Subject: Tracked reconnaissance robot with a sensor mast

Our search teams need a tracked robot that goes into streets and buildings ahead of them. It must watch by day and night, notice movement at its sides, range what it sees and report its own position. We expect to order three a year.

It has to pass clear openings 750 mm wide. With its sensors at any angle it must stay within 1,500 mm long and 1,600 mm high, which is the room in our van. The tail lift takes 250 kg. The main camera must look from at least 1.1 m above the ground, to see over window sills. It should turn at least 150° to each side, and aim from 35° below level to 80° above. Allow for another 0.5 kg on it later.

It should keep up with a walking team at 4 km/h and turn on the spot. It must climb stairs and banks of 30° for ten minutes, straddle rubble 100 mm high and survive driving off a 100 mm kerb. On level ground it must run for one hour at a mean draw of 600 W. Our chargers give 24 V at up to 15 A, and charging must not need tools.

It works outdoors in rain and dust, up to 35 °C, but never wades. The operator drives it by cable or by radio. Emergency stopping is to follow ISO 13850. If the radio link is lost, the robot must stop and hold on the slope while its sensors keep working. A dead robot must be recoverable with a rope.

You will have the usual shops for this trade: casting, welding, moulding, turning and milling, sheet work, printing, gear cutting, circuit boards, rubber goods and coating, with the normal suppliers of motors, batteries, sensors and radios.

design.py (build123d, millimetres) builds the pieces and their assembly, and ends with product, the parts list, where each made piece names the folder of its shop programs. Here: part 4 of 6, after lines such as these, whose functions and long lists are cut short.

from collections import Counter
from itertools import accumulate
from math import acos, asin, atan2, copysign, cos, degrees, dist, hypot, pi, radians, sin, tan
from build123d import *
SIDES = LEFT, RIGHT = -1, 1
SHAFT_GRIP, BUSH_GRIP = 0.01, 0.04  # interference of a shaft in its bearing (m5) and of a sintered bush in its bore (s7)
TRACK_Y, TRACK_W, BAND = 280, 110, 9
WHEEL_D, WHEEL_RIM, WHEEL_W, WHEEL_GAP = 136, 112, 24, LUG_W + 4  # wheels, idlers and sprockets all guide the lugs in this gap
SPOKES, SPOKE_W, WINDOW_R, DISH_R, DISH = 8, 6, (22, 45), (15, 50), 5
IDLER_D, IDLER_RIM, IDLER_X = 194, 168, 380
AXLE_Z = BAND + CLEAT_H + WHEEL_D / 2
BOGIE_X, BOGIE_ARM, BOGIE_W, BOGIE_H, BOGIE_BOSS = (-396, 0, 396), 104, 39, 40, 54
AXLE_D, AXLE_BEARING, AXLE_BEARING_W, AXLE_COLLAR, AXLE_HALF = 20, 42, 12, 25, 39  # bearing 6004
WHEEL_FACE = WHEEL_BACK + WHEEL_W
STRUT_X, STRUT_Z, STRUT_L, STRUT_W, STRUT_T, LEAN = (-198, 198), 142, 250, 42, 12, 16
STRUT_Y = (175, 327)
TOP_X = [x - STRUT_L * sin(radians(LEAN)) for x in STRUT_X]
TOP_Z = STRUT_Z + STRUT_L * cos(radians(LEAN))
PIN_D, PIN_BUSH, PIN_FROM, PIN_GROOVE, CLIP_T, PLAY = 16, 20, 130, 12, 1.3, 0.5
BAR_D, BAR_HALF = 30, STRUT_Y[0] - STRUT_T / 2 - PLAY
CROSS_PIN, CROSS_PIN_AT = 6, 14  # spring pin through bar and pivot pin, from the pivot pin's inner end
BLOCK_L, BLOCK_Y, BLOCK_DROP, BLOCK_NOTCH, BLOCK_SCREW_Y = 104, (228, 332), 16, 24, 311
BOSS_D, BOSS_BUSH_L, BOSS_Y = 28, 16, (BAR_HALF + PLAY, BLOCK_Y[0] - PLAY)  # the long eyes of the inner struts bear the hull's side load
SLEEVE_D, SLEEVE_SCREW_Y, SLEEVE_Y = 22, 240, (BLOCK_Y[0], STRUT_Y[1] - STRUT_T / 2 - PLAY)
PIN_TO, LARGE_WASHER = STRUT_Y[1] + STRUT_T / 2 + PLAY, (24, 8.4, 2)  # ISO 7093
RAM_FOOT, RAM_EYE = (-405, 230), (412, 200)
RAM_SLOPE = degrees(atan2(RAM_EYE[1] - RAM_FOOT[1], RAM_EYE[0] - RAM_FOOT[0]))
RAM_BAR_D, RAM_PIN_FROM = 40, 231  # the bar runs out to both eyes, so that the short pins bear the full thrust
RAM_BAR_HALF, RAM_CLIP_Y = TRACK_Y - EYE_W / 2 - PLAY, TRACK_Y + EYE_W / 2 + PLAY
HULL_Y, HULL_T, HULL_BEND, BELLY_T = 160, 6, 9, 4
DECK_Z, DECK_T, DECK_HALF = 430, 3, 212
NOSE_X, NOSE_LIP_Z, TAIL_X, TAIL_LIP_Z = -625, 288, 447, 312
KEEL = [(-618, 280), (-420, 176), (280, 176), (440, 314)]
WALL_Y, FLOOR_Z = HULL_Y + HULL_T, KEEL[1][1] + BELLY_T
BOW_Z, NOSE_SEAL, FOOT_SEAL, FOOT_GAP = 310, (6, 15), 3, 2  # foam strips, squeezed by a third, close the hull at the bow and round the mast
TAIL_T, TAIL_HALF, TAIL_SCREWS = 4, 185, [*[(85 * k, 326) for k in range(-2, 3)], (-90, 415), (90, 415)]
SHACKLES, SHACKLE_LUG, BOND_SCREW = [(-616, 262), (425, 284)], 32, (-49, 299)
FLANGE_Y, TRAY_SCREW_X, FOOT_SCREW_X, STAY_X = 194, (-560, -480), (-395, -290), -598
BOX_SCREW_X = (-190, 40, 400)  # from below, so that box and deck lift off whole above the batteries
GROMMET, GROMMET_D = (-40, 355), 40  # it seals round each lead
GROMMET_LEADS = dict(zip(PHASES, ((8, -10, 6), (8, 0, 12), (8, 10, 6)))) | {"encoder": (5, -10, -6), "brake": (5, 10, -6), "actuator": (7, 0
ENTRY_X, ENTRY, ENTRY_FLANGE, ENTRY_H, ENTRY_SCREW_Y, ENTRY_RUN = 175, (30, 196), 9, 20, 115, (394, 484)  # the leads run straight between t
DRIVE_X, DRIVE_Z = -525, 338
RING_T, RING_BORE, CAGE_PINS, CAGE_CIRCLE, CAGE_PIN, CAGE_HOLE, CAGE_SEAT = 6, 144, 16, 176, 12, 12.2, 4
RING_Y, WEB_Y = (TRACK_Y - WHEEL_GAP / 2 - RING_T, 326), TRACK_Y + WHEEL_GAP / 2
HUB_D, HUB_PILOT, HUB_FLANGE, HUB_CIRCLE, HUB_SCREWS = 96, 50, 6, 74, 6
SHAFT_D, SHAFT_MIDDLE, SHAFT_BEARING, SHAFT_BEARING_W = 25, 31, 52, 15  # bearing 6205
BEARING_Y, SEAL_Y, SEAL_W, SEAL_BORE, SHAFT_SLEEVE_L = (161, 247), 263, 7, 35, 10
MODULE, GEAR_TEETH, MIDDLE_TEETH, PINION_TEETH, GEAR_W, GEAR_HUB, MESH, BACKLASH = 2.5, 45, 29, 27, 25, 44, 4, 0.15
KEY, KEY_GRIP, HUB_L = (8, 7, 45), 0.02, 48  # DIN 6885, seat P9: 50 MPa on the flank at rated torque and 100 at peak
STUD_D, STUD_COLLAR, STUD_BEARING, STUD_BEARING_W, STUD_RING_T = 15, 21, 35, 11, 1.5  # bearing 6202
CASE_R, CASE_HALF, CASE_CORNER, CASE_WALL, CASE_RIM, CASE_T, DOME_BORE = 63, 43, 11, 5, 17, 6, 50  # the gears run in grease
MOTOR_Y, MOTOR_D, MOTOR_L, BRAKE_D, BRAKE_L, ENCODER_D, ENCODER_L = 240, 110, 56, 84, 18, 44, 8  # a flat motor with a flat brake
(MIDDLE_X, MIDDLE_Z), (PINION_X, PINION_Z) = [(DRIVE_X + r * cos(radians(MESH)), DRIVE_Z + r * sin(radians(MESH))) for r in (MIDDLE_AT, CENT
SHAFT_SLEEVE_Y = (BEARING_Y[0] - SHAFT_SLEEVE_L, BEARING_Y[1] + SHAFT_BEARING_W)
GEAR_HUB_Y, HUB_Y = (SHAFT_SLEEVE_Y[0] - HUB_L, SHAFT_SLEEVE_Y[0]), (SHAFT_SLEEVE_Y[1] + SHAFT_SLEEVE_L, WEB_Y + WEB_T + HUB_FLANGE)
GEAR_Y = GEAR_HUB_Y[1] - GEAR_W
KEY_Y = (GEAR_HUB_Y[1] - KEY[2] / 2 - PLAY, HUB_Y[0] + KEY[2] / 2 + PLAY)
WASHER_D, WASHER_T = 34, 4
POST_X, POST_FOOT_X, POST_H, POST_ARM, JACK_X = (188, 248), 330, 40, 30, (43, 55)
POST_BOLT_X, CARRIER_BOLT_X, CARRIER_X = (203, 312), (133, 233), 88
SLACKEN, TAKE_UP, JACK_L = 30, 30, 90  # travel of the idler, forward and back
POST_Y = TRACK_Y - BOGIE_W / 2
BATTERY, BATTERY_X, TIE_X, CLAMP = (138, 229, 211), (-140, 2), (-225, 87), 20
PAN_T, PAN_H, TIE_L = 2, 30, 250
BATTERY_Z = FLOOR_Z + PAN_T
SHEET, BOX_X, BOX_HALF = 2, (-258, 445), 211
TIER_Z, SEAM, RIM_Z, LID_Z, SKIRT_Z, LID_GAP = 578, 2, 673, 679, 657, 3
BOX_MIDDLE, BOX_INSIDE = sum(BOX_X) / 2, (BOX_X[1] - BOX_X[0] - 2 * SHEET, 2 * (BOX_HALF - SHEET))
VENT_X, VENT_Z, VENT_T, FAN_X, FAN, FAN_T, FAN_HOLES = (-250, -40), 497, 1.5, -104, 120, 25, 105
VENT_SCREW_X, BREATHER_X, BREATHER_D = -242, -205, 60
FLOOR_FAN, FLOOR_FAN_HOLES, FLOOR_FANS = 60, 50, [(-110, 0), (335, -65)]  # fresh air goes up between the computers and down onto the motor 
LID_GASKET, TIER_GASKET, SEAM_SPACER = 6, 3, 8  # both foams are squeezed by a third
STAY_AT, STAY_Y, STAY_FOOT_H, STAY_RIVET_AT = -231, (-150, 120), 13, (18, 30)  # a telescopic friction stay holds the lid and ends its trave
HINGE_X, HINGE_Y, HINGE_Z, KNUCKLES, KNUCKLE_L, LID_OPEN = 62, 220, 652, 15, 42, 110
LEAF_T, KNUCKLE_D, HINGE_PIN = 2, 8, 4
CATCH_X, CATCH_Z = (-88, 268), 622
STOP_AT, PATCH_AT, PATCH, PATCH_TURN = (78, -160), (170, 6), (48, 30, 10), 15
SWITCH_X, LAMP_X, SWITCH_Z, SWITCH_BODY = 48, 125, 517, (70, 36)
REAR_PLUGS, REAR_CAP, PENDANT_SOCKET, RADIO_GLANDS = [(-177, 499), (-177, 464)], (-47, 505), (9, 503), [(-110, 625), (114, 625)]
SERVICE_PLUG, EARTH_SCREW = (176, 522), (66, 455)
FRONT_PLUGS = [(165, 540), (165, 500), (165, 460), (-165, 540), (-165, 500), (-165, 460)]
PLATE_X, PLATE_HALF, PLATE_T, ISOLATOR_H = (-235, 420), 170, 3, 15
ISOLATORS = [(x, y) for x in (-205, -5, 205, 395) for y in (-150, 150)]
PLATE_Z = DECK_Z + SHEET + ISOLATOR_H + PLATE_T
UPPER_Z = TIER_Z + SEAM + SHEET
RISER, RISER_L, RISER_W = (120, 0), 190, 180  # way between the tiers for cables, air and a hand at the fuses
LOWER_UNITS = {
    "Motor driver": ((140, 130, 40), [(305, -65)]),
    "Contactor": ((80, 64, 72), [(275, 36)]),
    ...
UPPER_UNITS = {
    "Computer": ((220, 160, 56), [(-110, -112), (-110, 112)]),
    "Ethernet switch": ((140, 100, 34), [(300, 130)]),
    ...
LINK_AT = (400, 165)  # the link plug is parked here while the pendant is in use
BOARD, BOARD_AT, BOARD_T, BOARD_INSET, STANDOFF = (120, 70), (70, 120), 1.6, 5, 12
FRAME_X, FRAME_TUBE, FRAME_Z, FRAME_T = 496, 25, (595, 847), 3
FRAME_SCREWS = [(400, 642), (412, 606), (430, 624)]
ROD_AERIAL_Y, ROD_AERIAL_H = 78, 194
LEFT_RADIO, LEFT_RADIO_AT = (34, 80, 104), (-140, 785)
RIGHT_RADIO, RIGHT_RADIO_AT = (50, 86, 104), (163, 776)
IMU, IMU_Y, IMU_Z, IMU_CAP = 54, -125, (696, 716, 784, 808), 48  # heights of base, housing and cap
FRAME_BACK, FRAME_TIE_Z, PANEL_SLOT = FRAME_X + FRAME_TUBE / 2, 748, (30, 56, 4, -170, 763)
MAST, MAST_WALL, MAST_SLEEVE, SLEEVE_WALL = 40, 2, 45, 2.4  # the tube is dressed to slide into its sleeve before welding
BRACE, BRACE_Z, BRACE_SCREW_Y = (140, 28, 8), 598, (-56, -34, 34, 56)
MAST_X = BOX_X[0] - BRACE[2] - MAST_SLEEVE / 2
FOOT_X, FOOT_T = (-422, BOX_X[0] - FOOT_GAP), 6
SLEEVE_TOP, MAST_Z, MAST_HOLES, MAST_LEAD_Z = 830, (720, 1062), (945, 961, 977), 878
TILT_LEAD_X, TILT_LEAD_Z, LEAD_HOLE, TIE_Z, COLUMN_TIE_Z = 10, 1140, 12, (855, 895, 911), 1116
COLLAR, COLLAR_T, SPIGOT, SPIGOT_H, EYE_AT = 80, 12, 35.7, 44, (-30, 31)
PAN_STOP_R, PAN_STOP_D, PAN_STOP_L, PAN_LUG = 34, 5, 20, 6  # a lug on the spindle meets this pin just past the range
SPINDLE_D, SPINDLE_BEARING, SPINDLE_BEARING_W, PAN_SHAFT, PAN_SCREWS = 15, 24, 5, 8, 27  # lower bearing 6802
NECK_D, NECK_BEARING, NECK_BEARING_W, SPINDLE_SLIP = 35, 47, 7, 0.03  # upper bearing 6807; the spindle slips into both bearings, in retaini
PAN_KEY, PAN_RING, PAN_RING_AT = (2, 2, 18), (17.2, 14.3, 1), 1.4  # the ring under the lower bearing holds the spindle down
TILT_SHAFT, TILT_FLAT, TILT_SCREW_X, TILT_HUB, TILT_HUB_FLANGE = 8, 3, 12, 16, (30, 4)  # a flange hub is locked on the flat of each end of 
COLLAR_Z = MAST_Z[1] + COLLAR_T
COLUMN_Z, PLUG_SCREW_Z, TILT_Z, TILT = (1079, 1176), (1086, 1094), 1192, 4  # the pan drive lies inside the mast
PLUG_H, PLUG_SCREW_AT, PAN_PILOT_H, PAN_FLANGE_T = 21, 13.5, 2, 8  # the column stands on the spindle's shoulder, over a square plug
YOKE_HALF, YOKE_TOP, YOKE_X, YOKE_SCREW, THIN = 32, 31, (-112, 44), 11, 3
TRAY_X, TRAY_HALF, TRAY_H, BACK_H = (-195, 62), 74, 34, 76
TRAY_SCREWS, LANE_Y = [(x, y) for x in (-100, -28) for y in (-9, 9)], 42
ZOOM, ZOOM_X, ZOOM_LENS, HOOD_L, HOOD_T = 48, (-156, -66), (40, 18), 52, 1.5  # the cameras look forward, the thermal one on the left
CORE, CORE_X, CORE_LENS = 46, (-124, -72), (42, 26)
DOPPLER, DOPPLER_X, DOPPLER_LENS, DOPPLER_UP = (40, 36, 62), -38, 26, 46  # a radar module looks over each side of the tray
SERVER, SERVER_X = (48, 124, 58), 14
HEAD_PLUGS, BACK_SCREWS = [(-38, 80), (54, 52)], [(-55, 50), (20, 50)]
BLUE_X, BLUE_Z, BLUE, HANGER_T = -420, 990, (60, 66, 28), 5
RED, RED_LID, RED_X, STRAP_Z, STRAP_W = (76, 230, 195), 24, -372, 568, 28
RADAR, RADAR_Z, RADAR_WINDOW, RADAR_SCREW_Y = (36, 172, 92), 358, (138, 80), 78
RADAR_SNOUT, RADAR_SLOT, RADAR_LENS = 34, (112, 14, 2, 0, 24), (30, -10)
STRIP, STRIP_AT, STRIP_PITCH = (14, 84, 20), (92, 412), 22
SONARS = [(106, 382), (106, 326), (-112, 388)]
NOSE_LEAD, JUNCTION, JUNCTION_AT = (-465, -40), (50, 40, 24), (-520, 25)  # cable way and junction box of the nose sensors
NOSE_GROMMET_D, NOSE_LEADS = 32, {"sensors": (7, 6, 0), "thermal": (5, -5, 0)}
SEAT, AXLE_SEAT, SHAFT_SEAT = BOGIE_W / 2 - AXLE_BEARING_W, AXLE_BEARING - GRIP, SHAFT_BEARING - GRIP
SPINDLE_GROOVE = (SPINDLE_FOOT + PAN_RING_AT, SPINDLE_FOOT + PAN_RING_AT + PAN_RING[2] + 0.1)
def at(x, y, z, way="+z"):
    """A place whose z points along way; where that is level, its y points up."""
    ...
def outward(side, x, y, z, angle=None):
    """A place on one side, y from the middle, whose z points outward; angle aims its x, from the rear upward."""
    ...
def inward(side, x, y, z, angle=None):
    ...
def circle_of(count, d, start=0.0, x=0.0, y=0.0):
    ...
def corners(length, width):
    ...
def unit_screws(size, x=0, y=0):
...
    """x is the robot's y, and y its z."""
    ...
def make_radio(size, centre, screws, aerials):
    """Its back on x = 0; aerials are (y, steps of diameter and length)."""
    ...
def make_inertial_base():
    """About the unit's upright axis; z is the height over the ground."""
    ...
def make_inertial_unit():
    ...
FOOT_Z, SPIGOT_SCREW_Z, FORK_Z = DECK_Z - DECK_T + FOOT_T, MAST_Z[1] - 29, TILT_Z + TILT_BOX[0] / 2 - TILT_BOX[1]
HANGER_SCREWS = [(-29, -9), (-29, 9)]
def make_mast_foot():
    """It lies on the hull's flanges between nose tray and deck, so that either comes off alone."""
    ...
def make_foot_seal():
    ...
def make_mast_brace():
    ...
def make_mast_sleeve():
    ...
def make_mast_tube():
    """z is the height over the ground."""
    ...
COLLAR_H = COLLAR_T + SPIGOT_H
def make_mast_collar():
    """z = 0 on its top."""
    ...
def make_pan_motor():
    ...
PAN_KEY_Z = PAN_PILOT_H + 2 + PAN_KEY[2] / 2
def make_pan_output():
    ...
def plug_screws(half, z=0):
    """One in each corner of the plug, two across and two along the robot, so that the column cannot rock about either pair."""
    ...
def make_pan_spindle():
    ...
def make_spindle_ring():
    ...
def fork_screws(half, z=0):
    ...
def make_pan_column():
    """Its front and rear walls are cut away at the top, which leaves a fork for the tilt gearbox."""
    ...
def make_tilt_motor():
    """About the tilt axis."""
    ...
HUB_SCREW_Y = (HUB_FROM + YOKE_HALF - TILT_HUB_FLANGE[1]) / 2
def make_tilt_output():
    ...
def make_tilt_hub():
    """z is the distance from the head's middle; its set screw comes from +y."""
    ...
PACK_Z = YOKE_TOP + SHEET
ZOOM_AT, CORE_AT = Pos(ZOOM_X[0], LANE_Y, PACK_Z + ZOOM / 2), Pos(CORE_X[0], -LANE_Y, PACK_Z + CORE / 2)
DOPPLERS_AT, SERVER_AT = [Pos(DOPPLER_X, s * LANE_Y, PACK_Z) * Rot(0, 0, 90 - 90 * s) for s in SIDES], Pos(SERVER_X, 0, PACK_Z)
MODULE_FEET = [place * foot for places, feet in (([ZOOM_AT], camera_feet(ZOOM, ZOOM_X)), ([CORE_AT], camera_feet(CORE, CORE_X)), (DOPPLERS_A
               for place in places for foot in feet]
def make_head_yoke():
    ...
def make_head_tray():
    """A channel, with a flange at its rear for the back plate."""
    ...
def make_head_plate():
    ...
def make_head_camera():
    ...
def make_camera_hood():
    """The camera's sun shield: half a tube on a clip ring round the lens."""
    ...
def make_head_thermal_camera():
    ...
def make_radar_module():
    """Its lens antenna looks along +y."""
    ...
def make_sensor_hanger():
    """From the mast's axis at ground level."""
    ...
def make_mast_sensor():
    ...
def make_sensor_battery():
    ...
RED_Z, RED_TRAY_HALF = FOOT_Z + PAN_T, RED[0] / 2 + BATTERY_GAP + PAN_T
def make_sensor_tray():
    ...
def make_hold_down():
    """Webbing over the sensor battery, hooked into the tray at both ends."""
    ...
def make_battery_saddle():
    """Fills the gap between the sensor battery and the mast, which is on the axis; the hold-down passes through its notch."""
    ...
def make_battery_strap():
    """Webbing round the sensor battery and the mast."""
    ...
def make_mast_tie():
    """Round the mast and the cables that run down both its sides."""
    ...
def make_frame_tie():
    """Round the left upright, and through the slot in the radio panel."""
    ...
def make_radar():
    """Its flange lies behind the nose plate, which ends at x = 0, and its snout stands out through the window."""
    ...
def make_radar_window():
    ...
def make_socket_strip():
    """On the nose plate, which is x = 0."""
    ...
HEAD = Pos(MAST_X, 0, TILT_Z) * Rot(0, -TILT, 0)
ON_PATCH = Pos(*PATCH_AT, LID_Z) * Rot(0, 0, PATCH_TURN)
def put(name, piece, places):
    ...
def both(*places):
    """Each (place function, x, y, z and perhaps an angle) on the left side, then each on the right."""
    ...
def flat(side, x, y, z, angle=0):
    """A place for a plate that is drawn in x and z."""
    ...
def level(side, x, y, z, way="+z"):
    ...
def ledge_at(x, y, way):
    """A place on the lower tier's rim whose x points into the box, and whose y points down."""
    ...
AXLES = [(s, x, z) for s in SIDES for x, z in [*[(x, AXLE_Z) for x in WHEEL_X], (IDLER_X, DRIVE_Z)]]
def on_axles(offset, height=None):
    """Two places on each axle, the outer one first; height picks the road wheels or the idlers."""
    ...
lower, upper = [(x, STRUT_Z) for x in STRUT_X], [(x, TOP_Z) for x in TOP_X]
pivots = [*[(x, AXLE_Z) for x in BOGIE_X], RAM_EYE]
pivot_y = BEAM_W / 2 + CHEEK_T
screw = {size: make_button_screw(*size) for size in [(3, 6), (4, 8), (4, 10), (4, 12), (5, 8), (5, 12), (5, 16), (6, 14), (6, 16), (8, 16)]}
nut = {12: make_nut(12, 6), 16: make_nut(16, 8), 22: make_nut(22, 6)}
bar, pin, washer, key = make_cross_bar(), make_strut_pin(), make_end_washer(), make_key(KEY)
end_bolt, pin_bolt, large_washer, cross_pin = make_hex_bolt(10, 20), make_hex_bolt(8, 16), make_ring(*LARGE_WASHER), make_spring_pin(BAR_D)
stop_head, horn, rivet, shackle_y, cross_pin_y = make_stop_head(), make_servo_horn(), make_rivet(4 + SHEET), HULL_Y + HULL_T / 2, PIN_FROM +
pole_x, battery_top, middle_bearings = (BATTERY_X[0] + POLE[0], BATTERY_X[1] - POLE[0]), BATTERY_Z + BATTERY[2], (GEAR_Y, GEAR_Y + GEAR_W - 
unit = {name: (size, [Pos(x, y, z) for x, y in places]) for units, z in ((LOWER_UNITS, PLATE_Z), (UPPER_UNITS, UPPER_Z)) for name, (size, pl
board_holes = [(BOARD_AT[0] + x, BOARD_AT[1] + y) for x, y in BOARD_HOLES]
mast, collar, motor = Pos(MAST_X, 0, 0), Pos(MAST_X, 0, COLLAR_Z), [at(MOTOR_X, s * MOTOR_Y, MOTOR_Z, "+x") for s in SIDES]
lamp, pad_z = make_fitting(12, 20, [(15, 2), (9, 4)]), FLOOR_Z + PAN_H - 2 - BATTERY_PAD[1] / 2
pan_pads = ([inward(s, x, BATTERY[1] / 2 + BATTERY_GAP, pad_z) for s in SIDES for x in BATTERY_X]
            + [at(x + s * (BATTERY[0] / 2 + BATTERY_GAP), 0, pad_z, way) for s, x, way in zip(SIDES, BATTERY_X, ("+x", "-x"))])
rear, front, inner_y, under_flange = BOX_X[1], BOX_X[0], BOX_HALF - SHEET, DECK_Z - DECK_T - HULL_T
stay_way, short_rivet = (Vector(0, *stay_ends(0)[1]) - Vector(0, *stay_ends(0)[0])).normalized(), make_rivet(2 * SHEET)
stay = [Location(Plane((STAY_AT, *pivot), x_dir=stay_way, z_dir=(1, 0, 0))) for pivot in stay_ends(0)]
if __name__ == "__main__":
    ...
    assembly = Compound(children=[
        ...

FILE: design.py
        *put("Pivot screw", make_shoulder_screw(), both(*[(outward, x, TRACK_Y + pivot_y, z) for x, z in pivots])),  # Pivot screw
        *put("Pivot nut", make_nut(10, 11.4), both(*[(inward, x, TRACK_Y - pivot_y, z) for x, z in pivots])),  # Pivot nut
        *put("Axle", make_axle(), [outward(s, x, TRACK_Y, z) for s, x, z in AXLES]),  # Axle
        *put("Axle bearing inner", make_ring(27, AXLE_D, AXLE_BEARING_W), on_axles(SEAT)),  # Axle bearing inner
        *put("Axle bearing outer", make_ring(AXLE_BEARING, 27.4, AXLE_BEARING_W), on_axles(SEAT)),  # Axle bearing outer
        *put("Road wheel", make_road_wheel(), on_axles(BOGIE_W / 2, AXLE_Z)),  # Road wheel
        *put("Road tyre", make_road_tyre(), on_axles(WHEEL_GAP / 2, AXLE_Z)),  # Road tyre
        *put("Idler wheel", make_idler_wheel(), on_axles(BOGIE_W / 2, DRIVE_Z)),  # Idler wheel
        *put("Idler tyre", make_idler_tyre(), on_axles(WHEEL_GAP / 2, DRIVE_Z)),  # Idler tyre
        *put("Axle bolt with thread lock", make_hex_bolt(8, 20), on_axles(BOGIE_W / 2 + WHEEL_FACE - DISH)),  # Axle bolt with thread lock
        *put("Lower cross bar", bar, [at(x, 0, z, "-y") for x, z in lower]),  # Lower cross bar
        *put("Hull cross bar", bar, [at(x, 0, z, "-y") for x, z in HULL_BARS]),  # Hull cross bar
        *put("Actuator bar", make_actuator_bar(), [at(RAM_FOOT[0], 0, RAM_FOOT[1], "-y")]),  # Actuator bar
        *put("Lower pin", pin, both(*[(outward, x, PIN_FROM, z) for x, z in lower])),  # Lower pin
        *put("Upper pin", pin, both(*[(outward, x, PIN_FROM, z) for x, z in upper])),  # Upper pin
        *put("Actuator pin", make_actuator_pin(), both((outward, RAM_FOOT[0], RAM_PIN_FROM, RAM_FOOT[1]))),  # Actuator pin

        *put("Lower spring pin", cross_pin, both(*[(level, x, cross_pin_y, z - BAR_D / 2) for x, z in lower])),  # Lower spring pin
        *put("Upper spring pin", cross_pin, both(*[(level, x, cross_pin_y, z - BAR_D / 2) for x, z in upper])),  # Upper spring pin
        *put("Actuator spring pin", make_spring_pin(RAM_BAR_D), both((level, RAM_FOOT[0], RAM_PIN_FROM + CROSS_PIN_AT, RAM_FOOT[1] - RAM_BAR_D / 2))),  # Actuator spring pin
        *put("Sleeve set screw", make_set_screw(3, 4), both(*[(level, x, SLEEVE_SCREW_Y, z + PIN_D / 2 + 3.98) for x, z in lower])),  # Sleeve set screw
        *put("Block set screw", make_set_screw(5, 10), both(*[(level, x, BLOCK_SCREW_Y, z - PIN_D / 2 - 9.98, "-z") for x, z in upper])),  # Block set screw
        *put("Strut washer", large_washer, [outward(s, x, PIN_TO, z) for row in (lower, upper) for s in SIDES for x, z in row]),  # Strut washer
        *put("Strut bolt with thread lock", pin_bolt, [outward(s, x, PIN_TO + LARGE_WASHER[2], z) for row in (lower, upper) for s in SIDES for x, z in row]),  # Strut bolt with thread lock
        *put("Actuator clip", make_e_clip(), both((outward, RAM_FOOT[0], RAM_CLIP_Y, RAM_FOOT[1], 90))),  # Actuator clip
        *put("Inner strut", make_inner_strut(), both(*[(flat, x, STRUT_Y[0], z, 90 + LEAN) for x, z in lower])),  # Inner strut
        *put("Strut boss", make_strut_boss(), both(*[(outward, x, BOSS_Y[0], z) for ends in zip(lower, upper) for x, z in ends])),  # Strut boss
        *put("Boss bush", make_ring(PIN_BUSH + BUSH_GRIP, PIN_D + 0.02, BOSS_BUSH_L), both(*[(outward, x, y, z) for ends in zip(lower, upper) for x, z in ends for y in (BOSS_Y[0], BOSS_Y[1] - BOSS_BUSH_L)])),  # Boss bush
        *put("Strut", make_strut(), both(*[(flat, x, STRUT_Y[1], z, 90 + LEAN) for x, z in lower])),  # Strut
        *put("Strut bush", make_ring(PIN_BUSH + BUSH_GRIP, PIN_D + 0.02, STRUT_T), both(*[(outward, x, STRUT_Y[1] - STRUT_T / 2, z) for ends in zip(lower, upper) for x, z in ends])),  # Strut bush
        *put("Slide block", make_slide_block(), both((outward, TOP_X[1], BLOCK_Y[0], TOP_Z))),  # Slide block
        *put("Left front block", make_left_front_block(), [outward(LEFT, TOP_X[0], BLOCK_Y[0], TOP_Z)]),  # Left front block
        *put("Right front block", make_right_front_block(), [outward(RIGHT, TOP_X[0], BLOCK_Y[0], TOP_Z)]),  # Right front block
        *put("Actuator tube", make_actuator_tube(), both((flat, RAM_FOOT[0], TRACK_Y, RAM_FOOT[1], RAM_SLOPE))),  # Actuator tube
        *put("Actuator rod", make_actuator_rod(), both((flat, RAM_EYE[0], TRACK_Y, RAM_EYE[1], RAM_SLOPE))),  # Actuator rod

        *put("Left hull side", make_left_hull_side(), [Pos()]),  # Left hull side
        *put("Right hull side", make_right_hull_side(), [Pos()]),  # Right hull side
        *put("Belly", make_belly(), [Pos()]),  # Belly
        *put("Nose seal", make_nose_seal(), [at(KEEL[0][0], 0, BOW_Z - NOSE_SEAL[1] / 2 - 2, "-x")]),  # Nose seal
        *put("Tail plate", make_tail_plate(), [at(TAIL_X - DECK_T, 0, 0, "+x")]),  # Tail plate
        *put("Bonding screw", screw[6, 16], both((outward, BOND_SCREW[0], WALL_Y, BOND_SCREW[1]))),  # Bonding screw
        *put("Bonding nut", make_nut(6, 7), both((inward, BOND_SCREW[0], HULL_Y, BOND_SCREW[1]))),  # Bonding nut
        *put("Deck", make_deck(), [Pos()]),  # Deck
        *put("Tail screw with thread lock", screw[4, 8], [at(TAIL_X, y, z, "+x") for y, z in TAIL_SCREWS]),  # Tail screw with thread lock
        *put("Nose tray", make_nose_tray(), [Pos()]),  # Nose tray
        *put("Tray screw with thread lock", screw[5, 12], [at(x, s * FLANGE_Y, z) for s, z in ((LEFT, DECK_Z + THIN), (RIGHT, DECK_Z)) for x in TRAY_SCREW_X]),  # Tray screw with thread lock
        *put("Grommet", make_grommet(GROMMET_D, HULL_T, GROMMET_LEADS.values()), both((outward, GROMMET[0], HULL_Y, GROMMET[1]))),  # Grommet
        *put("Nose grommet", make_grommet(NOSE_GROMMET_D, DECK_T, NOSE_LEADS.values()), [Pos(*NOSE_LEAD, DECK_Z - DECK_T)]),  # Nose grommet
        *put("Shackle", make_shackle(), both(*[(outward, x, shackle_y, z) for x, z in SHACKLES])),  # Shackle
        *put("Shackle pin", make_hex_bolt(10, 30), both(*[(outward, x, shackle_y + BOW_HALF, z) for x, z in SHACKLES])),  # Shackle pin
        *put("Tensioner post", make_tensioner_post(), [at(0, -WALL_Y, DRIVE_Z, "-z"), at(0, WALL_Y, DRIVE_Z)]),  # Tensioner post
        *put("Post bolt", make_hex_bolt(10, 25), both(*[(inward, x, HULL_Y, DRIVE_Z) for x in POST_BOLT_X])),  # Post bolt
        *put("Idler carrier", make_idler_carrier(), both((flat, IDLER_X, TRACK_Y, DRIVE_Z))),  # Idler carrier
        *put("Carrier washer", make_ring(20, 10.5, 2), both(*[(outward, x, POST_Y + BOGIE_W, DRIVE_Z) for x in CARRIER_BOLT_X])),  # Carrier washer
        *put("Carrier bolt", make_hex_bolt(10, 60), both(*[(outward, x, POST_Y + BOGIE_W + 2, DRIVE_Z) for x in CARRIER_BOLT_X])),  # Carrier bolt
        *put("Jack screw", make_hex_bolt(10, JACK_L), both((level, CARRIER_X - JACK_L, TRACK_Y, DRIVE_Z, "-x"))),  # Jack screw
        *put("Jack nut", make_nut(10, 8.4), both((level, JACK_X[0], TRACK_Y, DRIVE_Z, "-x"))),  # Jack nut
        *put("Battery pan", make_battery_pan(), [Pos(0, 0, FLOOR_Z)]),  # Battery pan
        *put("Battery", make_battery(), [Pos(x, 0, BATTERY_Z) * Rot(0, 0, 180 * k) for k, x in enumerate(BATTERY_X)]),  # Battery
        *put("Battery pad", make_battery_pad(), [*pan_pads, at(BATTERY_X[0] + BATTERY[0] / 2, 0, pad_z, "+x")]),  # Battery pad
        *put("Battery clamp", make_battery_clamp(), [Pos(0, 0, battery_top)]),  # Battery clamp
        *put("Pole fuse", make_pole_fuse(), [Pos(pole_x[1], -POLE[1], battery_top)]),  # Pole fuse
        *put("Pole cover", make_pole_cover(), [Pos(pole_x[k], s * POLE[1], battery_top) * Rot(0, 0, turn) for k, s, turn in ((0, RIGHT, 0), (1, RIGHT, 180), (0, LEFT, 90))]),  # Pole cover
        *put("Tie rod", make_tie_rod(), [Pos(x, 0, KEEL[1][1] - 11 + TIE_L) for x in TIE_X]),  # Tie rod
        *put("Belly nut", make_nut(8, 9.2), [at(x, 0, KEEL[1][1], "-z") for x in TIE_X]),  # Belly nut
        *put("Tie nut", make_nut(8, 9.2), [at(x, 0, battery_top + 10) for x in TIE_X]),  # Tie nut

        *put("Bearing housing", make_bearing_housing(), both((outward, DRIVE_X, 0, DRIVE_Z))),  # Bearing housing
        *put("Housing screw with thread lock", screw[8, 16], both(*[(inward, x, HULL_Y, z) for x, z in HOUSING_SCREWS])),  # Housing screw with thread lock
        *put("Shaft bearing inner", make_ring(33.6, SHAFT_D, SHAFT_BEARING_W), both(*[(outward, DRIVE_X, y, DRIVE_Z) for y in BEARING_Y])),  # Shaft bearing inner
        *put("Shaft bearing outer", make_ring(SHAFT_BEARING, 34, SHAFT_BEARING_W), both(*[(outward, DRIVE_X, y, DRIVE_Z) for y in BEARING_Y])),  # Shaft bearing outer
        *put("Shaft seal", make_ring(SHAFT_BEARING, SEAL_BORE, SEAL_W), both((outward, DRIVE_X, SEAL_Y, DRIVE_Z))),  # Shaft seal
        *put("Drive shaft", make_drive_shaft(), both((outward, DRIVE_X, 0, DRIVE_Z, MESH))),  # Drive shaft
        *put("Shaft sleeve", make_shaft_sleeve(), both(*[(outward, DRIVE_X, y, DRIVE_Z) for y in SHAFT_SLEEVE_Y])),  # Shaft sleeve
        *put("Shaft key", key, [outward(s, DRIVE_X, y, DRIVE_Z, MESH) * Pos(key_seat(SHAFT_D, KEY), 0) for s in SIDES for y in KEY_Y]),  # Shaft key
        *put("Drive gear", make_drive_gear(), both((outward, DRIVE_X, 0, DRIVE_Z, MESH))),  # Drive gear
        *put("Sprocket hub", make_sprocket_hub(), both((outward, DRIVE_X, 0, DRIVE_Z, MESH))),  # Sprocket hub
        *put("Shaft washer", washer, both((inward, DRIVE_X, GEAR_HUB_Y[0], DRIVE_Z), (outward, DRIVE_X, HUB_Y[1], DRIVE_Z))),  # Shaft washer
        *put("Shaft bolt with thread lock", end_bolt, both((inward, DRIVE_X, GEAR_HUB_Y[0] - WASHER_T, DRIVE_Z), (outward, DRIVE_X, HUB_Y[1] + WASHER_T, DRIVE_Z))),  # Shaft bolt with thread lock
        *put("Sprocket cage", make_sprocket_cage(), both((outward, DRIVE_X, 0, DRIVE_Z, MESH))),  # Sprocket cage
        *put("Guide ring", make_guide_ring(), both((outward, DRIVE_X, RING_Y[0], DRIVE_Z, MESH))),  # Guide ring
        *put("Sprocket ring", make_sprocket_ring(), both((outward, DRIVE_X, RING_Y[1], DRIVE_Z, MESH))),  # Sprocket ring
        *put("Ring screw with thread lock", screw[6, 16], [outward(s, DRIVE_X, RING_Y[1] + RING_T, DRIVE_Z, MESH) * Pos(x, y) for s in SIDES for x, y in CAGE_BARS]),  # Ring screw with thread lock
        *put("Hub screw with thread lock", screw[6, 16], both(*[(outward, x, HUB_Y[1], z) for x, z in circle_of(HUB_SCREWS, HUB_CIRCLE, MESH + 30, DRIVE_X, DRIVE_Z)])),  # Hub screw with thread lock
        *put("Left gearbox", make_gearbox_case(LEFT), [Pos(PINION_X, 0, PINION_Z)]),  # Left gearbox
        *put("Right gearbox", make_gearbox_case(RIGHT), [Pos(PINION_X, 0, PINION_Z)]),  # Right gearbox
        *put("Gearbox screw with thread lock", screw[8, 16], both(*[(inward, x, HULL_Y, z) for x, z in GEARBOX_SCREWS])),  # Gearbox screw with thread lock
        *put("Worm wheel", make_worm_wheel(), both((outward, PINION_X, 0, PINION_Z, MESH))),  # Worm wheel
        *put("Worm", make_rod(WORM_D, WORM_L - PLAY), [m * Rot(180, 0, 0) for m in motor]),  # Worm
        *put("Drive motor stator", make_motor_stator(), motor),  # Drive motor stator
        *put("Drive motor rotor", make_motor_rotor(), motor),  # Drive motor rotor
        *put("Drive brake", make_drive_brake(), [m * Pos(0, 0, MOTOR_L) * Rot(0, 0, 90 - 90 * s) for m, s in zip(motor, SIDES)]),  # Drive brake
        *put("Drive encoder", make_motor_encoder(), [m * Pos(0, 0, MOTOR_L + BRAKE_L) for m in motor]),  # Drive encoder
        *put("Pinion key", key, [outward(s, PINION_X, KEY_Y[0], PINION_Z, MESH) * Pos(key_seat(SHAFT_D, KEY), 0) for s in SIDES]),  # Pinion key
        *put("Drive pinion", make_drive_pinion(), both((outward, PINION_X, 0, PINION_Z, MESH))),  # Drive pinion
        *put("Pinion washer", washer, both((inward, PINION_X, GEAR_HUB_Y[0], PINION_Z))),  # Pinion washer
        *put("Pinion bolt with thread lock", end_bolt, both((inward, PINION_X, GEAR_HUB_Y[0] - WASHER_T, PINION_Z))),  # Pinion bolt with thread lock
        *put("Gear stud", make_gear_stud(), both((outward, MIDDLE_X, 0, MIDDLE_Z))),  # Gear stud
        *put("Stud washer", large_washer, both((outward, MIDDLE_X, WALL_Y, MIDDLE_Z))),  # Stud washer
        *put("Stud bolt with thread lock", pin_bolt, both((outward, MIDDLE_X, WALL_Y + LARGE_WASHER[2], MIDDLE_Z))),  # Stud bolt with thread lock
        *put("Middle gear", make_middle_gear(), both((outward, MIDDLE_X, 0, MIDDLE_Z, MESH))),  # Middle gear
        *put("Middle bearing inner", make_ring(21.4, STUD_D, STUD_BEARING_W), both(*[(outward, MIDDLE_X, y, MIDDLE_Z) for y in middle_bearings])),  # Middle bearing inner
        *put("Middle bearing outer", make_ring(STUD_BEARING, 21.8, STUD_BEARING_W), both(*[(outward, MIDDLE_X, y, MIDDLE_Z) for y in middle_bearings])),  # Middle bearing outer
        *put("Stud ring", make_ring(STUD_COLLAR, STUD_D + 0.1, STUD_RING_T), both((inward, MIDDLE_X, GEAR_Y, MIDDLE_Z))),  # Stud ring
        *put("Gear case", make_gear_case(), both((outward, DRIVE_X, 0, DRIVE_Z, MESH))),  # Gear case
        *put("Case screw with thread lock", make_cap_screw(5, 12), both(*[(inward, x, HULL_Y - CASE_T, z) for x, z in CASE_HOLES])),  # Case screw with thread lock

        *put("Lower tier", make_lower_tier(), [Pos(0, 0, DECK_Z)]),  # Lower tier
        *put("Box screw with thread lock", screw[6, 16], both(*[(level, x, FLANGE_Y, under_flange, "-z") for x in BOX_SCREW_X])),  # Box screw with thread lock
        *put("Box nut", make_clinch_nut(6), both(*[(level, x, FLANGE_Y, DECK_Z + SHEET) for x in BOX_SCREW_X])),  # Box nut
        *put("Side ledge", make_side_ledge(), [ledge_at(BOX_MIDDLE, -inner_y, "+y"), ledge_at(BOX_MIDDLE, inner_y, "-y")]),  # Side ledge
        *put("End ledge", make_end_ledge(), [ledge_at(front + SHEET, 0, "+x"), ledge_at(rear - SHEET, 0, "-x")]),  # End ledge
        *put("Corner angle", make_corner_angle(), [Pos(rear - SHEET, s * inner_y) * Rot(0, 0, 135 + 45 * s) for s in SIDES]),  # Corner angle
        *put("Ledge rivet", short_rivet, TIER_RIVETS + END_RIVETS),  # Ledge rivet
        *put("Cable entry", make_cable_entry(), [Pos(ENTRY_X, 0, DECK_Z + SHEET)]),  # Cable entry
        *put("Entry screw with thread lock", screw[4, 8], both((level, ENTRY_X, ENTRY_SCREW_Y, DECK_Z, "-z"))),  # Entry screw with thread lock
        *put("Earth screw", screw[4, 12], [at(rear, *EARTH_SCREW, "+x")]),  # Earth screw
        *put("Earth nut", make_nut(4, 5), [at(rear - SHEET, *EARTH_SCREW, "-x")]),  # Earth nut
        *put("Riser edging", make_edging(RISER_W, RISER_L, SHEET), [Pos(*RISER, UPPER_Z - SHEET)]),  # Riser edging
        *put("Filter pad", make_filter_pad(), both((inward, BREATHER_X, inner_y, VENT_Z))),  # Filter pad
        *put("Clinch nut", make_clinch_nut(4), [at(x, y, TIER_Z - SHEET, "-z") for x, y in SEAM_SCREWS]),  # Clinch nut
        *put("Vent", make_vent(), both((flat, 0, BOX_HALF + VENT_T / 2, 0))),  # Vent
        *put("Fan", make_fan(FAN, FAN_HOLES), both((inward, FAN_X, inner_y, VENT_Z))),  # Fan
        *put("Fan screw", screw[4, 12], both(*[(outward, x, BOX_HALF + VENT_T, z) for x, z in FAN_SCREWS])),  # Fan screw
        *put("Vent screw", screw[4, 10], both(*[(outward, x, BOX_HALF + VENT_T, z) for x, z in VENT_SCREWS])),  # Vent screw
        *put("Vent nut", make_nut(4, 5), both(*[(inward, x, inner_y, z) for x, z in VENT_SCREWS])),  # Vent nut
        *put("Isolator switch", make_isolator_switch(), [outward(LEFT, SWITCH_X, BOX_HALF, SWITCH_Z)]),  # Isolator switch
        *put("Isolator key", make_isolator_key(), [outward(LEFT, SWITCH_X, BOX_HALF + SWITCH_BUSH, SWITCH_Z) * Rot(0, 0, 35)]),  # Isolator key
        *put("Charging socket", make_fitting(22, 26, [(28, 4), (22, 8)]), [outward(RIGHT, SWITCH_X, BOX_HALF, SWITCH_Z)]),  # Charging socket
        *put("Switch nut", nut[22], [outward(LEFT, SWITCH_X, BOX_HALF, SWITCH_Z), inward(RIGHT, SWITCH_X, inner_y, SWITCH_Z)]),  # Switch nut
        *put("Reset button", lamp, [outward(LEFT, LAMP_X, BOX_HALF, SWITCH_Z)]),  # Reset button
        *put("Pilot lamp", lamp, [outward(RIGHT, LAMP_X, BOX_HALF, SWITCH_Z)]),  # Pilot lamp
        *put("Lamp nut", nut[12], both((inward, LAMP_X, inner_y, SWITCH_Z))),  # Lamp nut
        *put("Rear plug", make_fitting(12, 14, [(17, 3), (15, 16), (10, 8)]), [at(rear, y, z, "+x") for y, z in REAR_PLUGS]),  # Rear plug
        *put("Fuse holder", make_fitting(12, 18, [(18, 3), (15, 7)]), [at(rear, *REAR_CAP, "+x")]),  # Fuse holder
        *put("Service plug", make_service_plug(), [at(rear, *SERVICE_PLUG, "+x")]),  # Service plug
        *put("Rear nut", nut[12], [at(rear - SHEET, y, z, "-x") for y, z in [*REAR_PLUGS, REAR_CAP, SERVICE_PLUG]]),  # Rear nut
        *put("Pendant socket", make_fitting(22, 16, [(34, 4), (28, 8), (33, 16), (25, 24), (20, 24)]), [at(rear, *PENDANT_SOCKET, "+x")]),  # Pendant socket
        *put("Socket nut", nut[22], [at(rear - SHEET, *PENDANT_SOCKET, "-x")]),  # Socket nut
        *put("Front plug", make_fitting(16, 12, [(24, 4), (17, 3), (21, 14), (15, 8)]), [at(front, y, z, "-x") for y, z in FRONT_PLUGS]),  # Front plug
        *put("Front plug nut", nut[16], [at(front + SHEET, y, z, "+x") for y, z in FRONT_PLUGS]),  # Front plug nut
        *put("Isolator", make_isolator(), [Pos(x, y, DECK_Z + SHEET) for x, y in ISOLATORS]),  # Isolator
        *put("Isolator foot screw with thread lock", screw[5, 8], [at(x, y, DECK_Z, "-z") for x, y in ISOLATORS]),  # Isolator foot screw with thread lock
        *put("Isolator top screw with thread lock", screw[5, 8], [at(x, y, PLATE_Z) for x, y in ISOLATORS]),  # Isolator top screw with thread lock
        *put("Equipment plate", make_equipment_plate(), [Pos(0, 0, PLATE_Z)]),  # Equipment plate
        *put("Motor driver", make_unit(unit["Motor driver"][0], fins=12), unit["Motor driver"][1]),  # Motor driver
        *put("Contactor", make_unit(unit["Contactor"][0], studs=2), unit["Contactor"][1]),  # Contactor
        *put("Main fuse", make_unit(unit["Main fuse"][0], studs=2), unit["Main fuse"][1]),  # Main fuse
        *put("Safety relay", make_unit(unit["Safety relay"][0]), unit["Safety relay"][1]),  # Safety relay
        *put("Actuator driver", make_unit(unit["Actuator driver"][0], fins=7), unit["Actuator driver"][1]),  # Actuator driver
        *put("Controller", make_unit(unit["Controller"][0]), unit["Controller"][1]),  # Controller
        *put("Fuse block", make_unit(unit["Fuse block"][0], studs=5), unit["Fuse block"][1]),  # Fuse block
        *put("Converter 12 V", make_unit(unit["Converter 12 V"][0], fins=7), unit["Converter 12 V"][1]),  # Converter 12 V
        *put("Converter 5 V", make_unit(unit["Converter 5 V"][0], fins=6), unit["Converter 5 V"][1]),  # Converter 5 V
        *put("Lower unit screw with thread lock", screw[4, 10], [at(x, y, PLATE_Z - PLATE_T, "-z") for size, places in LOWER_UNITS.values() for p in places for x, y in unit_screws(size, *p)]),  # Lower unit screw with thread lock
        *put("Board spacer", make_ring(6, 3, STANDOFF), [Pos(x, y, PLATE_Z) for x, y in board_holes]),  # Board spacer
        *put("Spacer screw", make_button_screw(3, 8), [at(x, y, PLATE_Z - PLATE_T, "-z") for x, y in board_holes]),  # Spacer screw
        *put("Watchdog board", make_watchdog_board(), [Pos(*BOARD_AT, PLATE_Z + STANDOFF)]),  # Watchdog board
        *put("Board screw", screw[3, 6], [at(x, y, PLATE_Z + STANDOFF + BOARD_T) for x, y in board_holes]),  # Board screw
        *put("Tier gasket", make_tier_gasket(), [Pos(0, 0, TIER_Z)]),  # Tier gasket
        *put("Seam spacer", make_ring(SEAM_SPACER, 4.3, SEAM), [at(x, y, TIER_Z) for x, y in SEAM_SCREWS]),  # Seam spacer
        *put("Upper tier", make_upper_tier(), [Pos(0, 0, TIER_Z + SEAM)]),  # Upper tier
        *put("Tier screw", screw[4, 10], [at(x, y, UPPER_Z) for x, y in SEAM_SCREWS]),  # Tier screw
        *put("Floor fan", make_fan(FLOOR_FAN, FLOOR_FAN_HOLES), [at(x, y, UPPER_Z) for x, y in FLOOR_FANS]),  # Floor fan
        *put("Floor fan screw", screw[4, 12], [at(x, y, UPPER_Z - SHEET, "-z") for x, y in FLOOR_FAN_SCREWS]),  # Floor fan screw
        *put("Computer", make_unit(unit["Computer"][0], fins=14), unit["Computer"][1]),  # Computer
        *put("Ethernet switch", make_unit(unit["Ethernet switch"][0]), unit["Ethernet switch"][1]),  # Ethernet switch
        *put("Video capture", make_unit(unit["Video capture"][0]), unit["Video capture"][1]),  # Video capture
        *put("Head driver", make_unit(unit["Head driver"][0], fins=6), unit["Head driver"][1]),  # Head driver
        *put("Sensor terminals", make_unit(unit["Sensor terminals"][0]), unit["Sensor terminals"][1]),  # Sensor terminals
        *put("Stop receiver", make_unit(unit["Stop receiver"][0]), unit["Stop receiver"][1]),  # Stop receiver
        *put("Link plug", make_fitting(22, 12, [(34, 4), (28, 8), (33, 16), (25, 14)]), [Pos(*LINK_AT, UPPER_Z)]),  # Link plug
        *put("Link nut", nut[22], [at(*LINK_AT, UPPER_Z - SHEET, "-z")]),  # Link nut
        *put("Upper unit screw with thread lock", screw[4, 8], [at(x, y, UPPER_Z - SHEET, "-z") for size, places in UPPER_UNITS.values() for p in places for x, y in unit_screws(size, *p)]),  # Upper unit screw with thread lock
        *put("Radio gland", make_fitting(16, 12, [(24, 4), (17, 3), (21, 14), (15, 8)], 9), [at(rear, y, z, "+x") for y, z in RADIO_GLANDS]),  # Radio gland
        *put("Radio gland nut", nut[16], [at(rear - SHEET, y, z, "-x") for y, z in RADIO_GLANDS]),  # Radio gland nut
        *put("Lid", make_lid(), [at(0, 0, LID_Z, "-z")]),  # Lid
        *put("Lid gasket", make_lid_gasket(), [Pos(0, 0, LID_Z - SHEET - LID_GASKET)]),  # Lid gasket
        *put("Stay foot", make_stay_foot(), [at(STAY_AT, STAY_Y[0], UPPER_Z), at(STAY_AT, STAY_Y[1], LID_Z - SHEET, "-z")]),  # Stay foot
        *put("Stay tube", make_stay_tube(), stay[:1]),  # Stay tube
        *put("Stay rod", make_stay_rod(), stay[1:]),  # Stay rod
        *put("Stay rivet", short_rivet, [at(x, y, z) for z, rivets in zip((UPPER_Z + SHEET, LID_Z), STAY_RIVETS) for x, y in rivets]),  # Stay rivet
        *put("Hinge leaf", make_hinge_leaf(), [Pos(HINGE_X, HINGE_Y, HINGE_Z)]),  # Hinge leaf
        *put("Hinge flap", make_hinge_flap(), [Pos(HINGE_X, HINGE_Y, HINGE_Z)]),  # Hinge flap
        *put("Leaf rivet", short_rivet, [outward(RIGHT, HINGE_X + x, BOX_HALF + LEAF_T, LEAF_Z[0]) for x in HINGE_RIVETS]),  # Leaf rivet
        *put("Flap rivet", short_rivet, [outward(RIGHT, HINGE_X + x, LID_HALF + LEAF_T, LEAF_Z[1]) for x in HINGE_RIVETS]),  # Flap rivet
        *put("Catch base", make_catch_base(), [outward(LEFT, x, BOX_HALF, CATCH_Z) for x in CATCH_X]),  # Catch base
        *put("Catch loop", make_catch_loop(), [outward(LEFT, x, BOX_HALF, CATCH_Z) for x in CATCH_X]),  # Catch loop
        *put("Catch rivet", rivet, [outward(LEFT, x, BOX_HALF + 4, z) for x in CATCH_X for z in CATCH_RIVET_Z]),  # Catch rivet
        *put("Catch keeper", make_catch_keeper(), [outward(LEFT, x, LID_HALF, KEEPER_Z) for x in CATCH_X]),  # Catch keeper
        *put("Keeper rivet", rivet, [outward(LEFT, x + s * KEEPER_RIVET, LID_HALF + 4, KEEPER_Z) for x in CATCH_X for s in SIDES]),  # Keeper rivet
        *put("Stop button base", make_fitting(22, 40, [(56, 2), (32, 7)]), [Pos(*STOP_AT, LID_Z)]),  # Stop button base
        *put("Stop button head", stop_head, [Pos(*STOP_AT, LID_Z + 9)]),  # Stop button head
        *put("Stop button nut", nut[22], [at(*STOP_AT, LID_Z - SHEET, "-z")]),  # Stop button nut
        *put("Lid antenna", make_patch_antenna(), [ON_PATCH]),  # Lid antenna

        *put("Frame upright", make_frame_upright(), both((level, FRAME_X, UPRIGHT_Y, FRAME_Z[0]))),  # Frame upright
        *put("Frame bar", make_frame_bar(), [Pos(FRAME_X, 0, FRAME_Z[1] - FRAME_TUBE / 2)]),  # Frame bar
        *put("Frame bracket", make_frame_bracket(), both((flat, 0, BOX_HALF + FRAME_T / 2, 0))),  # Frame bracket
        *put("Frame screw", screw[5, 12], both(*[(outward, x, BOX_HALF + FRAME_T, z) for x, z in FRAME_SCREWS])),  # Frame screw
        *put("Frame nut", make_nut(5, 6.2), both(*[(inward, x, inner_y, z) for x, z in FRAME_SCREWS])),  # Frame nut
        *put("Radio panel", make_radio_panel(), [at(FRAME_BACK, 0, 0, "+x")]),  # Radio panel

        *put("Video radio", make_radio(LEFT_RADIO, LEFT_RADIO_AT, RADIO_SCREWS[:2], [(s * 20, [(14, 10), (11, 105)]) for s in SIDES]), [Pos(FRAME_BACK + FRAME_T, *LEFT_RADIO_AT)]),  # Video radio
        *put("Data radio", make_radio(RIGHT_RADIO, RIGHT_RADIO_AT, RADIO_SCREWS[2:], [(0, [(18, 30), (8, 40), (11, 50), (7, 55)])]), [Pos(FRAME_BACK + FRAME_T, *RIGHT_RADIO_AT)]),  # Data radio
        *put("Radio screw", screw[4, 10], [at(FRAME_BACK, y, z, "-x") for y, z in RADIO_SCREWS]),  # Radio screw
        *put("Inertial base", make_inertial_base(), [Pos(FRAME_BACK - IMU / 2, IMU_Y, 0)]),  # Inertial base
        *put("Inertial unit", make_inertial_unit(), [Pos(FRAME_BACK - IMU / 2, IMU_Y, 0)]),  # Inertial unit
        *put("Inertial cap", make_puck(IMU_CAP, IMU_Z[3] - IMU_Z[2]), [Pos(FRAME_BACK - IMU / 2, IMU_Y, IMU_Z[2])]),  # Inertial cap
        *put("Inertial unit screw", screw[4, 10], [at(FRAME_BACK + FRAME_T, y, z, "+x") for y, z in IMU_SCREWS]),  # Inertial unit screw
        *put("Rod antenna", make_fitting(12, 33, [(22, 5), (15, 20), (24, ROD_AERIAL_H - 28), (20, 3)]), both((level, FRAME_X, ROD_AERIAL_Y, FRAME_Z[1]))),  # Rod antenna
        *put("Whip antenna", make_fitting(12, 33, [(16, 3), (7, 8), (3, 70)]), [Pos(FRAME_X, 0, FRAME_Z[1])]),  # Whip antenna
        *put("Antenna nut", nut[12], [at(FRAME_X, y, FRAME_Z[1] - FRAME_TUBE, "-z") * Rot(0, 0, 30) for y in AERIAL_Y]),  # Antenna nut
        *put("Frame tie", make_frame_tie(), [Pos(0, 0, FRAME_TIE_Z)]),  # Frame tie

        *put("Mast foot", make_mast_foot(), [Pos(0, 0, FOOT_Z)]),  # Mast foot
        *put("Foot seal", make_foot_seal(), [at(x, 0, FOOT_Z - FOOT_T / 2, way) for x, way in zip(FOOT_X, ("-x", "+x"))]),  # Foot seal
        *put("Foot screw with thread lock", screw[6, 16], both(*[(level, x, FLANGE_Y, FOOT_Z) for x in FOOT_SCREW_X])),  # Foot screw with thread lock
        *put("Foot nut", make_clinch_nut(6), both(*[(level, x, FLANGE_Y, under_flange, "-z") for x in FOOT_SCREW_X])),  # Foot nut
        *put("Mast brace", make_mast_brace(), [at(front, 0, BRACE_Z, "-x")]),  # Mast brace
        *put("Brace screw with thread lock", screw[6, 14], [at(front - BRACE[2], y, BRACE_Z, "-x") for y in BRACE_SCREW_Y]),  # Brace screw with thread lock
        *put("Brace nut", make_clinch_nut(6), [at(front + SHEET, y, BRACE_Z, "+x") for y in BRACE_SCREW_Y]),  # Brace nut
        *put("Mast sleeve", make_mast_sleeve(), [Pos(MAST_X, 0, FOOT_Z)]),  # Mast sleeve
        *put("Mast tube", make_mast_tube(), [mast]),  # Mast tube
        *put("Mast grommet", make_grommet(LEAD_HOLE, MAST_WALL, [(4, 0, 0)]), [outward(RIGHT, MAST_X + x, MAST / 2 - MAST_WALL, z) for x, z in ((0, MAST_LEAD_Z), (TILT_LEAD_X, TILT_LEAD_Z))]),  # Mast grommet
        *put("Cable tie", make_mast_tie(), [Pos(MAST_X, 0, z) for z in (*TIE_Z, COLUMN_TIE_Z)]),  # Cable tie
        *put("Mast collar", make_mast_collar(), [collar]),  # Mast collar
        *put("Collar screw", screw[4, 8], both((outward, MAST_X, MAST / 2, SPIGOT_SCREW_Z))),  # Collar screw
        *put("Neck bearing inner", make_ring(38.6, NECK_D, NECK_BEARING_W), [collar * Pos(0, 0, -NECK_BEARING_W)]),  # Neck bearing inner
        *put("Neck bearing outer", make_ring(NECK_BEARING, 39, NECK_BEARING_W), [collar * Pos(0, 0, -NECK_BEARING_W)]),  # Neck bearing outer
        *put("Pan bearing inner", make_ring(17.9, SPINDLE_D, SPINDLE_BEARING_W), [collar * Pos(0, 0, SPINDLE_GROOVE[1])]),  # Pan bearing inner
        *put("Pan bearing outer", make_ring(SPINDLE_BEARING, 18.3, SPINDLE_BEARING_W), [collar * Pos(0, 0, SPINDLE_GROOVE[1])]),  # Pan bearing outer
        *put("Spindle ring", make_spindle_ring(), [collar * Pos(0, 0, SPINDLE_GROOVE[0])]),  # Spindle ring
        *put("Pan motor", make_pan_motor(), [collar * Pos(0, 0, -COLLAR_H)]),  # Pan motor
        *put("Pan output", make_pan_output(), [collar * Pos(0, 0, -COLLAR_H)]),  # Pan output
        *put("Pan motor screw with thread lock", make_cap_screw(3, 16), [collar * at(x, y, -COLLAR_H - PAN_FLANGE_T, "-z") for x, y in corners(PAN_SCREWS, PAN_SCREWS)]),  # Pan motor screw with thread lock
        *put("Pan stop pin", make_rod(PAN_STOP_D, PAN_STOP_L), [collar * Pos(PAN_STOP_R, 0, -COLLAR_T)]),  # Pan stop pin
        *put("Pan spindle", make_pan_spindle(), [collar]),  # Pan spindle
        *put("Pan key", make_key(PAN_KEY), [collar * Pos(key_seat(PAN_SHAFT, PAN_KEY), 0, PAN_KEY_Z - COLLAR_H)]),  # Pan key
        *put("Pan column", make_pan_column(), [mast]),  # Pan column
        *put("Column screw with thread lock", screw[4, 8], [mast * p for p in plug_screws(MAST / 2, COLLAR_Z) + fork_screws(MAST / 2)]),  # Column screw with thread lock
        *put("Tilt motor", make_tilt_motor(), [Pos(MAST_X, 0, TILT_Z)]),  # Tilt motor
        *put("Tilt output", make_tilt_output(), [HEAD]),  # Tilt output
        *put("Tilt hub", make_tilt_hub(), [HEAD * p for p in both((outward, 0, 0, 0))]),  # Tilt hub
        *put("Hub set screw with thread lock", make_set_screw(4, 5), [HEAD * p for p in both((level, 0, HUB_SCREW_Y, TILT_FLAT + 5))]),  # Hub set screw with thread lock
        *put("Head yoke", make_head_yoke(), [HEAD]),  # Head yoke
        *put("Yoke screw with thread lock", screw[4, 8], [HEAD * p for p in both(*[(outward, x, YOKE_HALF + THIN, 0) for x in (-YOKE_SCREW, YOKE_SCREW)])]),  # Yoke screw with thread lock
        *put("Head tray", make_head_tray(), [HEAD]),  # Head tray
        *put("Tray nut", make_clinch_nut(4), [HEAD * at(x, y, PACK_Z) for x, y in TRAY_SCREWS]),  # Tray nut
        *put("Head tray screw with thread lock", screw[4, 8], [HEAD * at(x, y, YOKE_TOP - THIN, "-z") for x, y in TRAY_SCREWS]),  # Head tray screw with thread lock
        *put("Head camera", make_head_camera(), [HEAD * ZOOM_AT]),  # Head camera
        *put("Head camera glass", make_puck(ZOOM_LENS[0] - 8, 3), [HEAD * ZOOM_AT * at(7 - ZOOM_LENS[1], 0, 0, "-x")]),  # Head camera glass
        *put("Camera hood", make_camera_hood(), [HEAD * ZOOM_AT]),  # Camera hood
        *put("Head thermal camera", make_head_thermal_camera(), [HEAD * CORE_AT]),  # Head thermal camera
        *put("Head thermal window", make_puck(CORE_LENS[0] - 8, 3), [HEAD * CORE_AT * at(7 - CORE_LENS[1], 0, 0, "-x")]),  # Head thermal window
        *put("Radar module", make_radar_module(), [HEAD * p for p in DOPPLERS_AT]),  # Radar module
        *put("Radar module lens", make_puck(DOPPLER_LENS, 6), [HEAD * p * at(0, DOPPLER[1] / 2 + 3, DOPPLER_UP, "+y") for p in DOPPLERS_AT]),  # Radar module lens
        *put("Head video server", make_unit(SERVER, fins=9), [HEAD * SERVER_AT]),  # Head video server
        *put("Module screw with thread lock", screw[4, 8], [HEAD * foot * Pos(0, 0, SHEET) for foot in MODULE_FEET]),  # Module screw with thread lock
        *put("Head plate", make_head_plate(), [HEAD * at(TRAY_X[1], 0, 0, "+x")]),  # Head plate
        *put("Head plate screw", screw[4, 12], [HEAD * at(TRAY_X[1] + THIN, y, z, "+x") for y, z in BACK_SCREWS]),  # Head plate screw
        *put("Head plate nut", make_nut(4, 5), [HEAD * at(TRAY_X[1] - SHEET, y, z, "-x") for y, z in BACK_SCREWS]),  # Head plate nut
        *put("Head plug nut", nut[16], [HEAD * at(TRAY_X[1] - t, y, z, "-x") for t, (y, z) in zip((0, SHEET), HEAD_PLUGS)]),  # Head plug nut
        *put("Head plug", make_fitting(16, 13, [(28, 3), (22, 8), (27, 12), (20, 8), (24, 10), (16, 14)]), [HEAD * at(TRAY_X[1] + THIN, *HEAD_PLUGS[0], "+x")]),  # Head plug
        *put("Head antenna", make_fitting(16, 13, [(20, 4), (13, 38), (15, 8)]), [HEAD * at(TRAY_X[1] + THIN, *HEAD_PLUGS[1], "+x")]),  # Head antenna
        *put("Sensor hanger", make_sensor_hanger(), [mast]),  # Sensor hanger
        *put("Hanger screw with thread lock", screw[4, 12], [mast * at(x, y, MAST_Z[1] - HANGER_T, "-z") for x, y in HANGER_SCREWS]),  # Hanger screw with thread lock
        *put("Mast sensor", make_mast_sensor(), [Pos(BLUE_X, 0, BLUE_Z)]),  # Mast sensor
        *put("Mast sensor screw", screw[4, 10], [at(BLUE_X + s * 16, 0, BLUE_Z - HANGER_T, "-z") for s in SIDES]),  # Mast sensor screw
        *put("Collar eye", make_eye_bolt(), both((level, MAST_X + EYE_AT[0], EYE_AT[1], MAST_Z[1], "-z"))),  # Collar eye
        *put("Nose eye", make_eye_bolt(), both((level, STAY_X, FLANGE_Y, DECK_Z))),  # Nose eye
        *put("Sensor tray", make_sensor_tray(), [Pos(RED_X, 0, FOOT_Z)]),  # Sensor tray
        *put("Sensor battery", make_sensor_battery(), [Pos(RED_X, 0, RED_Z)]),  # Sensor battery
        *put("Hold-down strap", make_hold_down(), [Pos(RED_X, 0, FOOT_Z)]),  # Hold-down strap
        *put("Battery saddle", make_battery_saddle(), [Pos(MAST_X, 0, STRAP_Z)]),  # Battery saddle
        *put("Battery strap", make_battery_strap(), [Pos(0, 0, STRAP_Z)]),  # Battery strap

        *put("Radar", make_radar(), [Pos(NOSE_X + DECK_T, 0, RADAR_Z)]),  # Radar
        *put("Radar window", make_radar_window(), [Pos(NOSE_X - RADAR_SNOUT, 0, RADAR_Z)]),  # Radar window
        *put("Radar lens", make_puck(RADAR_LENS[0], 12), [at(NOSE_X - RADAR_SNOUT + 2, 0, RADAR_Z + RADAR_LENS[1], "-x")]),  # Radar lens
        *put("Socket strip", make_socket_strip(), [Pos(NOSE_X, *STRIP_AT)]),  # Socket strip
        *put("Socket cap", make_puck(13, 9), [at(NOSE_X - STRIP[0] + 4, STRIP_AT[0] + k * STRIP_PITCH, STRIP_AT[1], "-x") for k in (-1, 0, 1)]),  # Socket cap
        *put("Strip screw", screw[4, 10], [at(NOSE_X + DECK_T, y, z, "+x") for y, z in STRIP_SCREWS]),  # Strip screw
        *put("Radar screw", screw[4, 10], both((level, NOSE_X, RADAR_SCREW_Y, RADAR_Z, "-x"))),  # Radar screw
        *put("Ultrasonic sensor", make_fitting(16, 40, [(26, 4), (20, 20), (14, 2)]), [at(NOSE_X, y, z, "-x") for y, z in SONARS]),  # Ultrasonic sensor
        *put("Ultrasonic nut", nut[16], [at(NOSE_X + DECK_T, y, z, "+x") for y, z in SONARS]),  # Ultrasonic nut
        *put("Nose junction box", make_unit(JUNCTION), [at(*JUNCTION_AT, DECK_Z - DECK_T, "-z")]),  # Nose junction box
        *put("Junction screw", screw[4, 10], [at(x, y, DECK_Z) for x, y in JUNCTION_SCREWS]),  # Junction screw
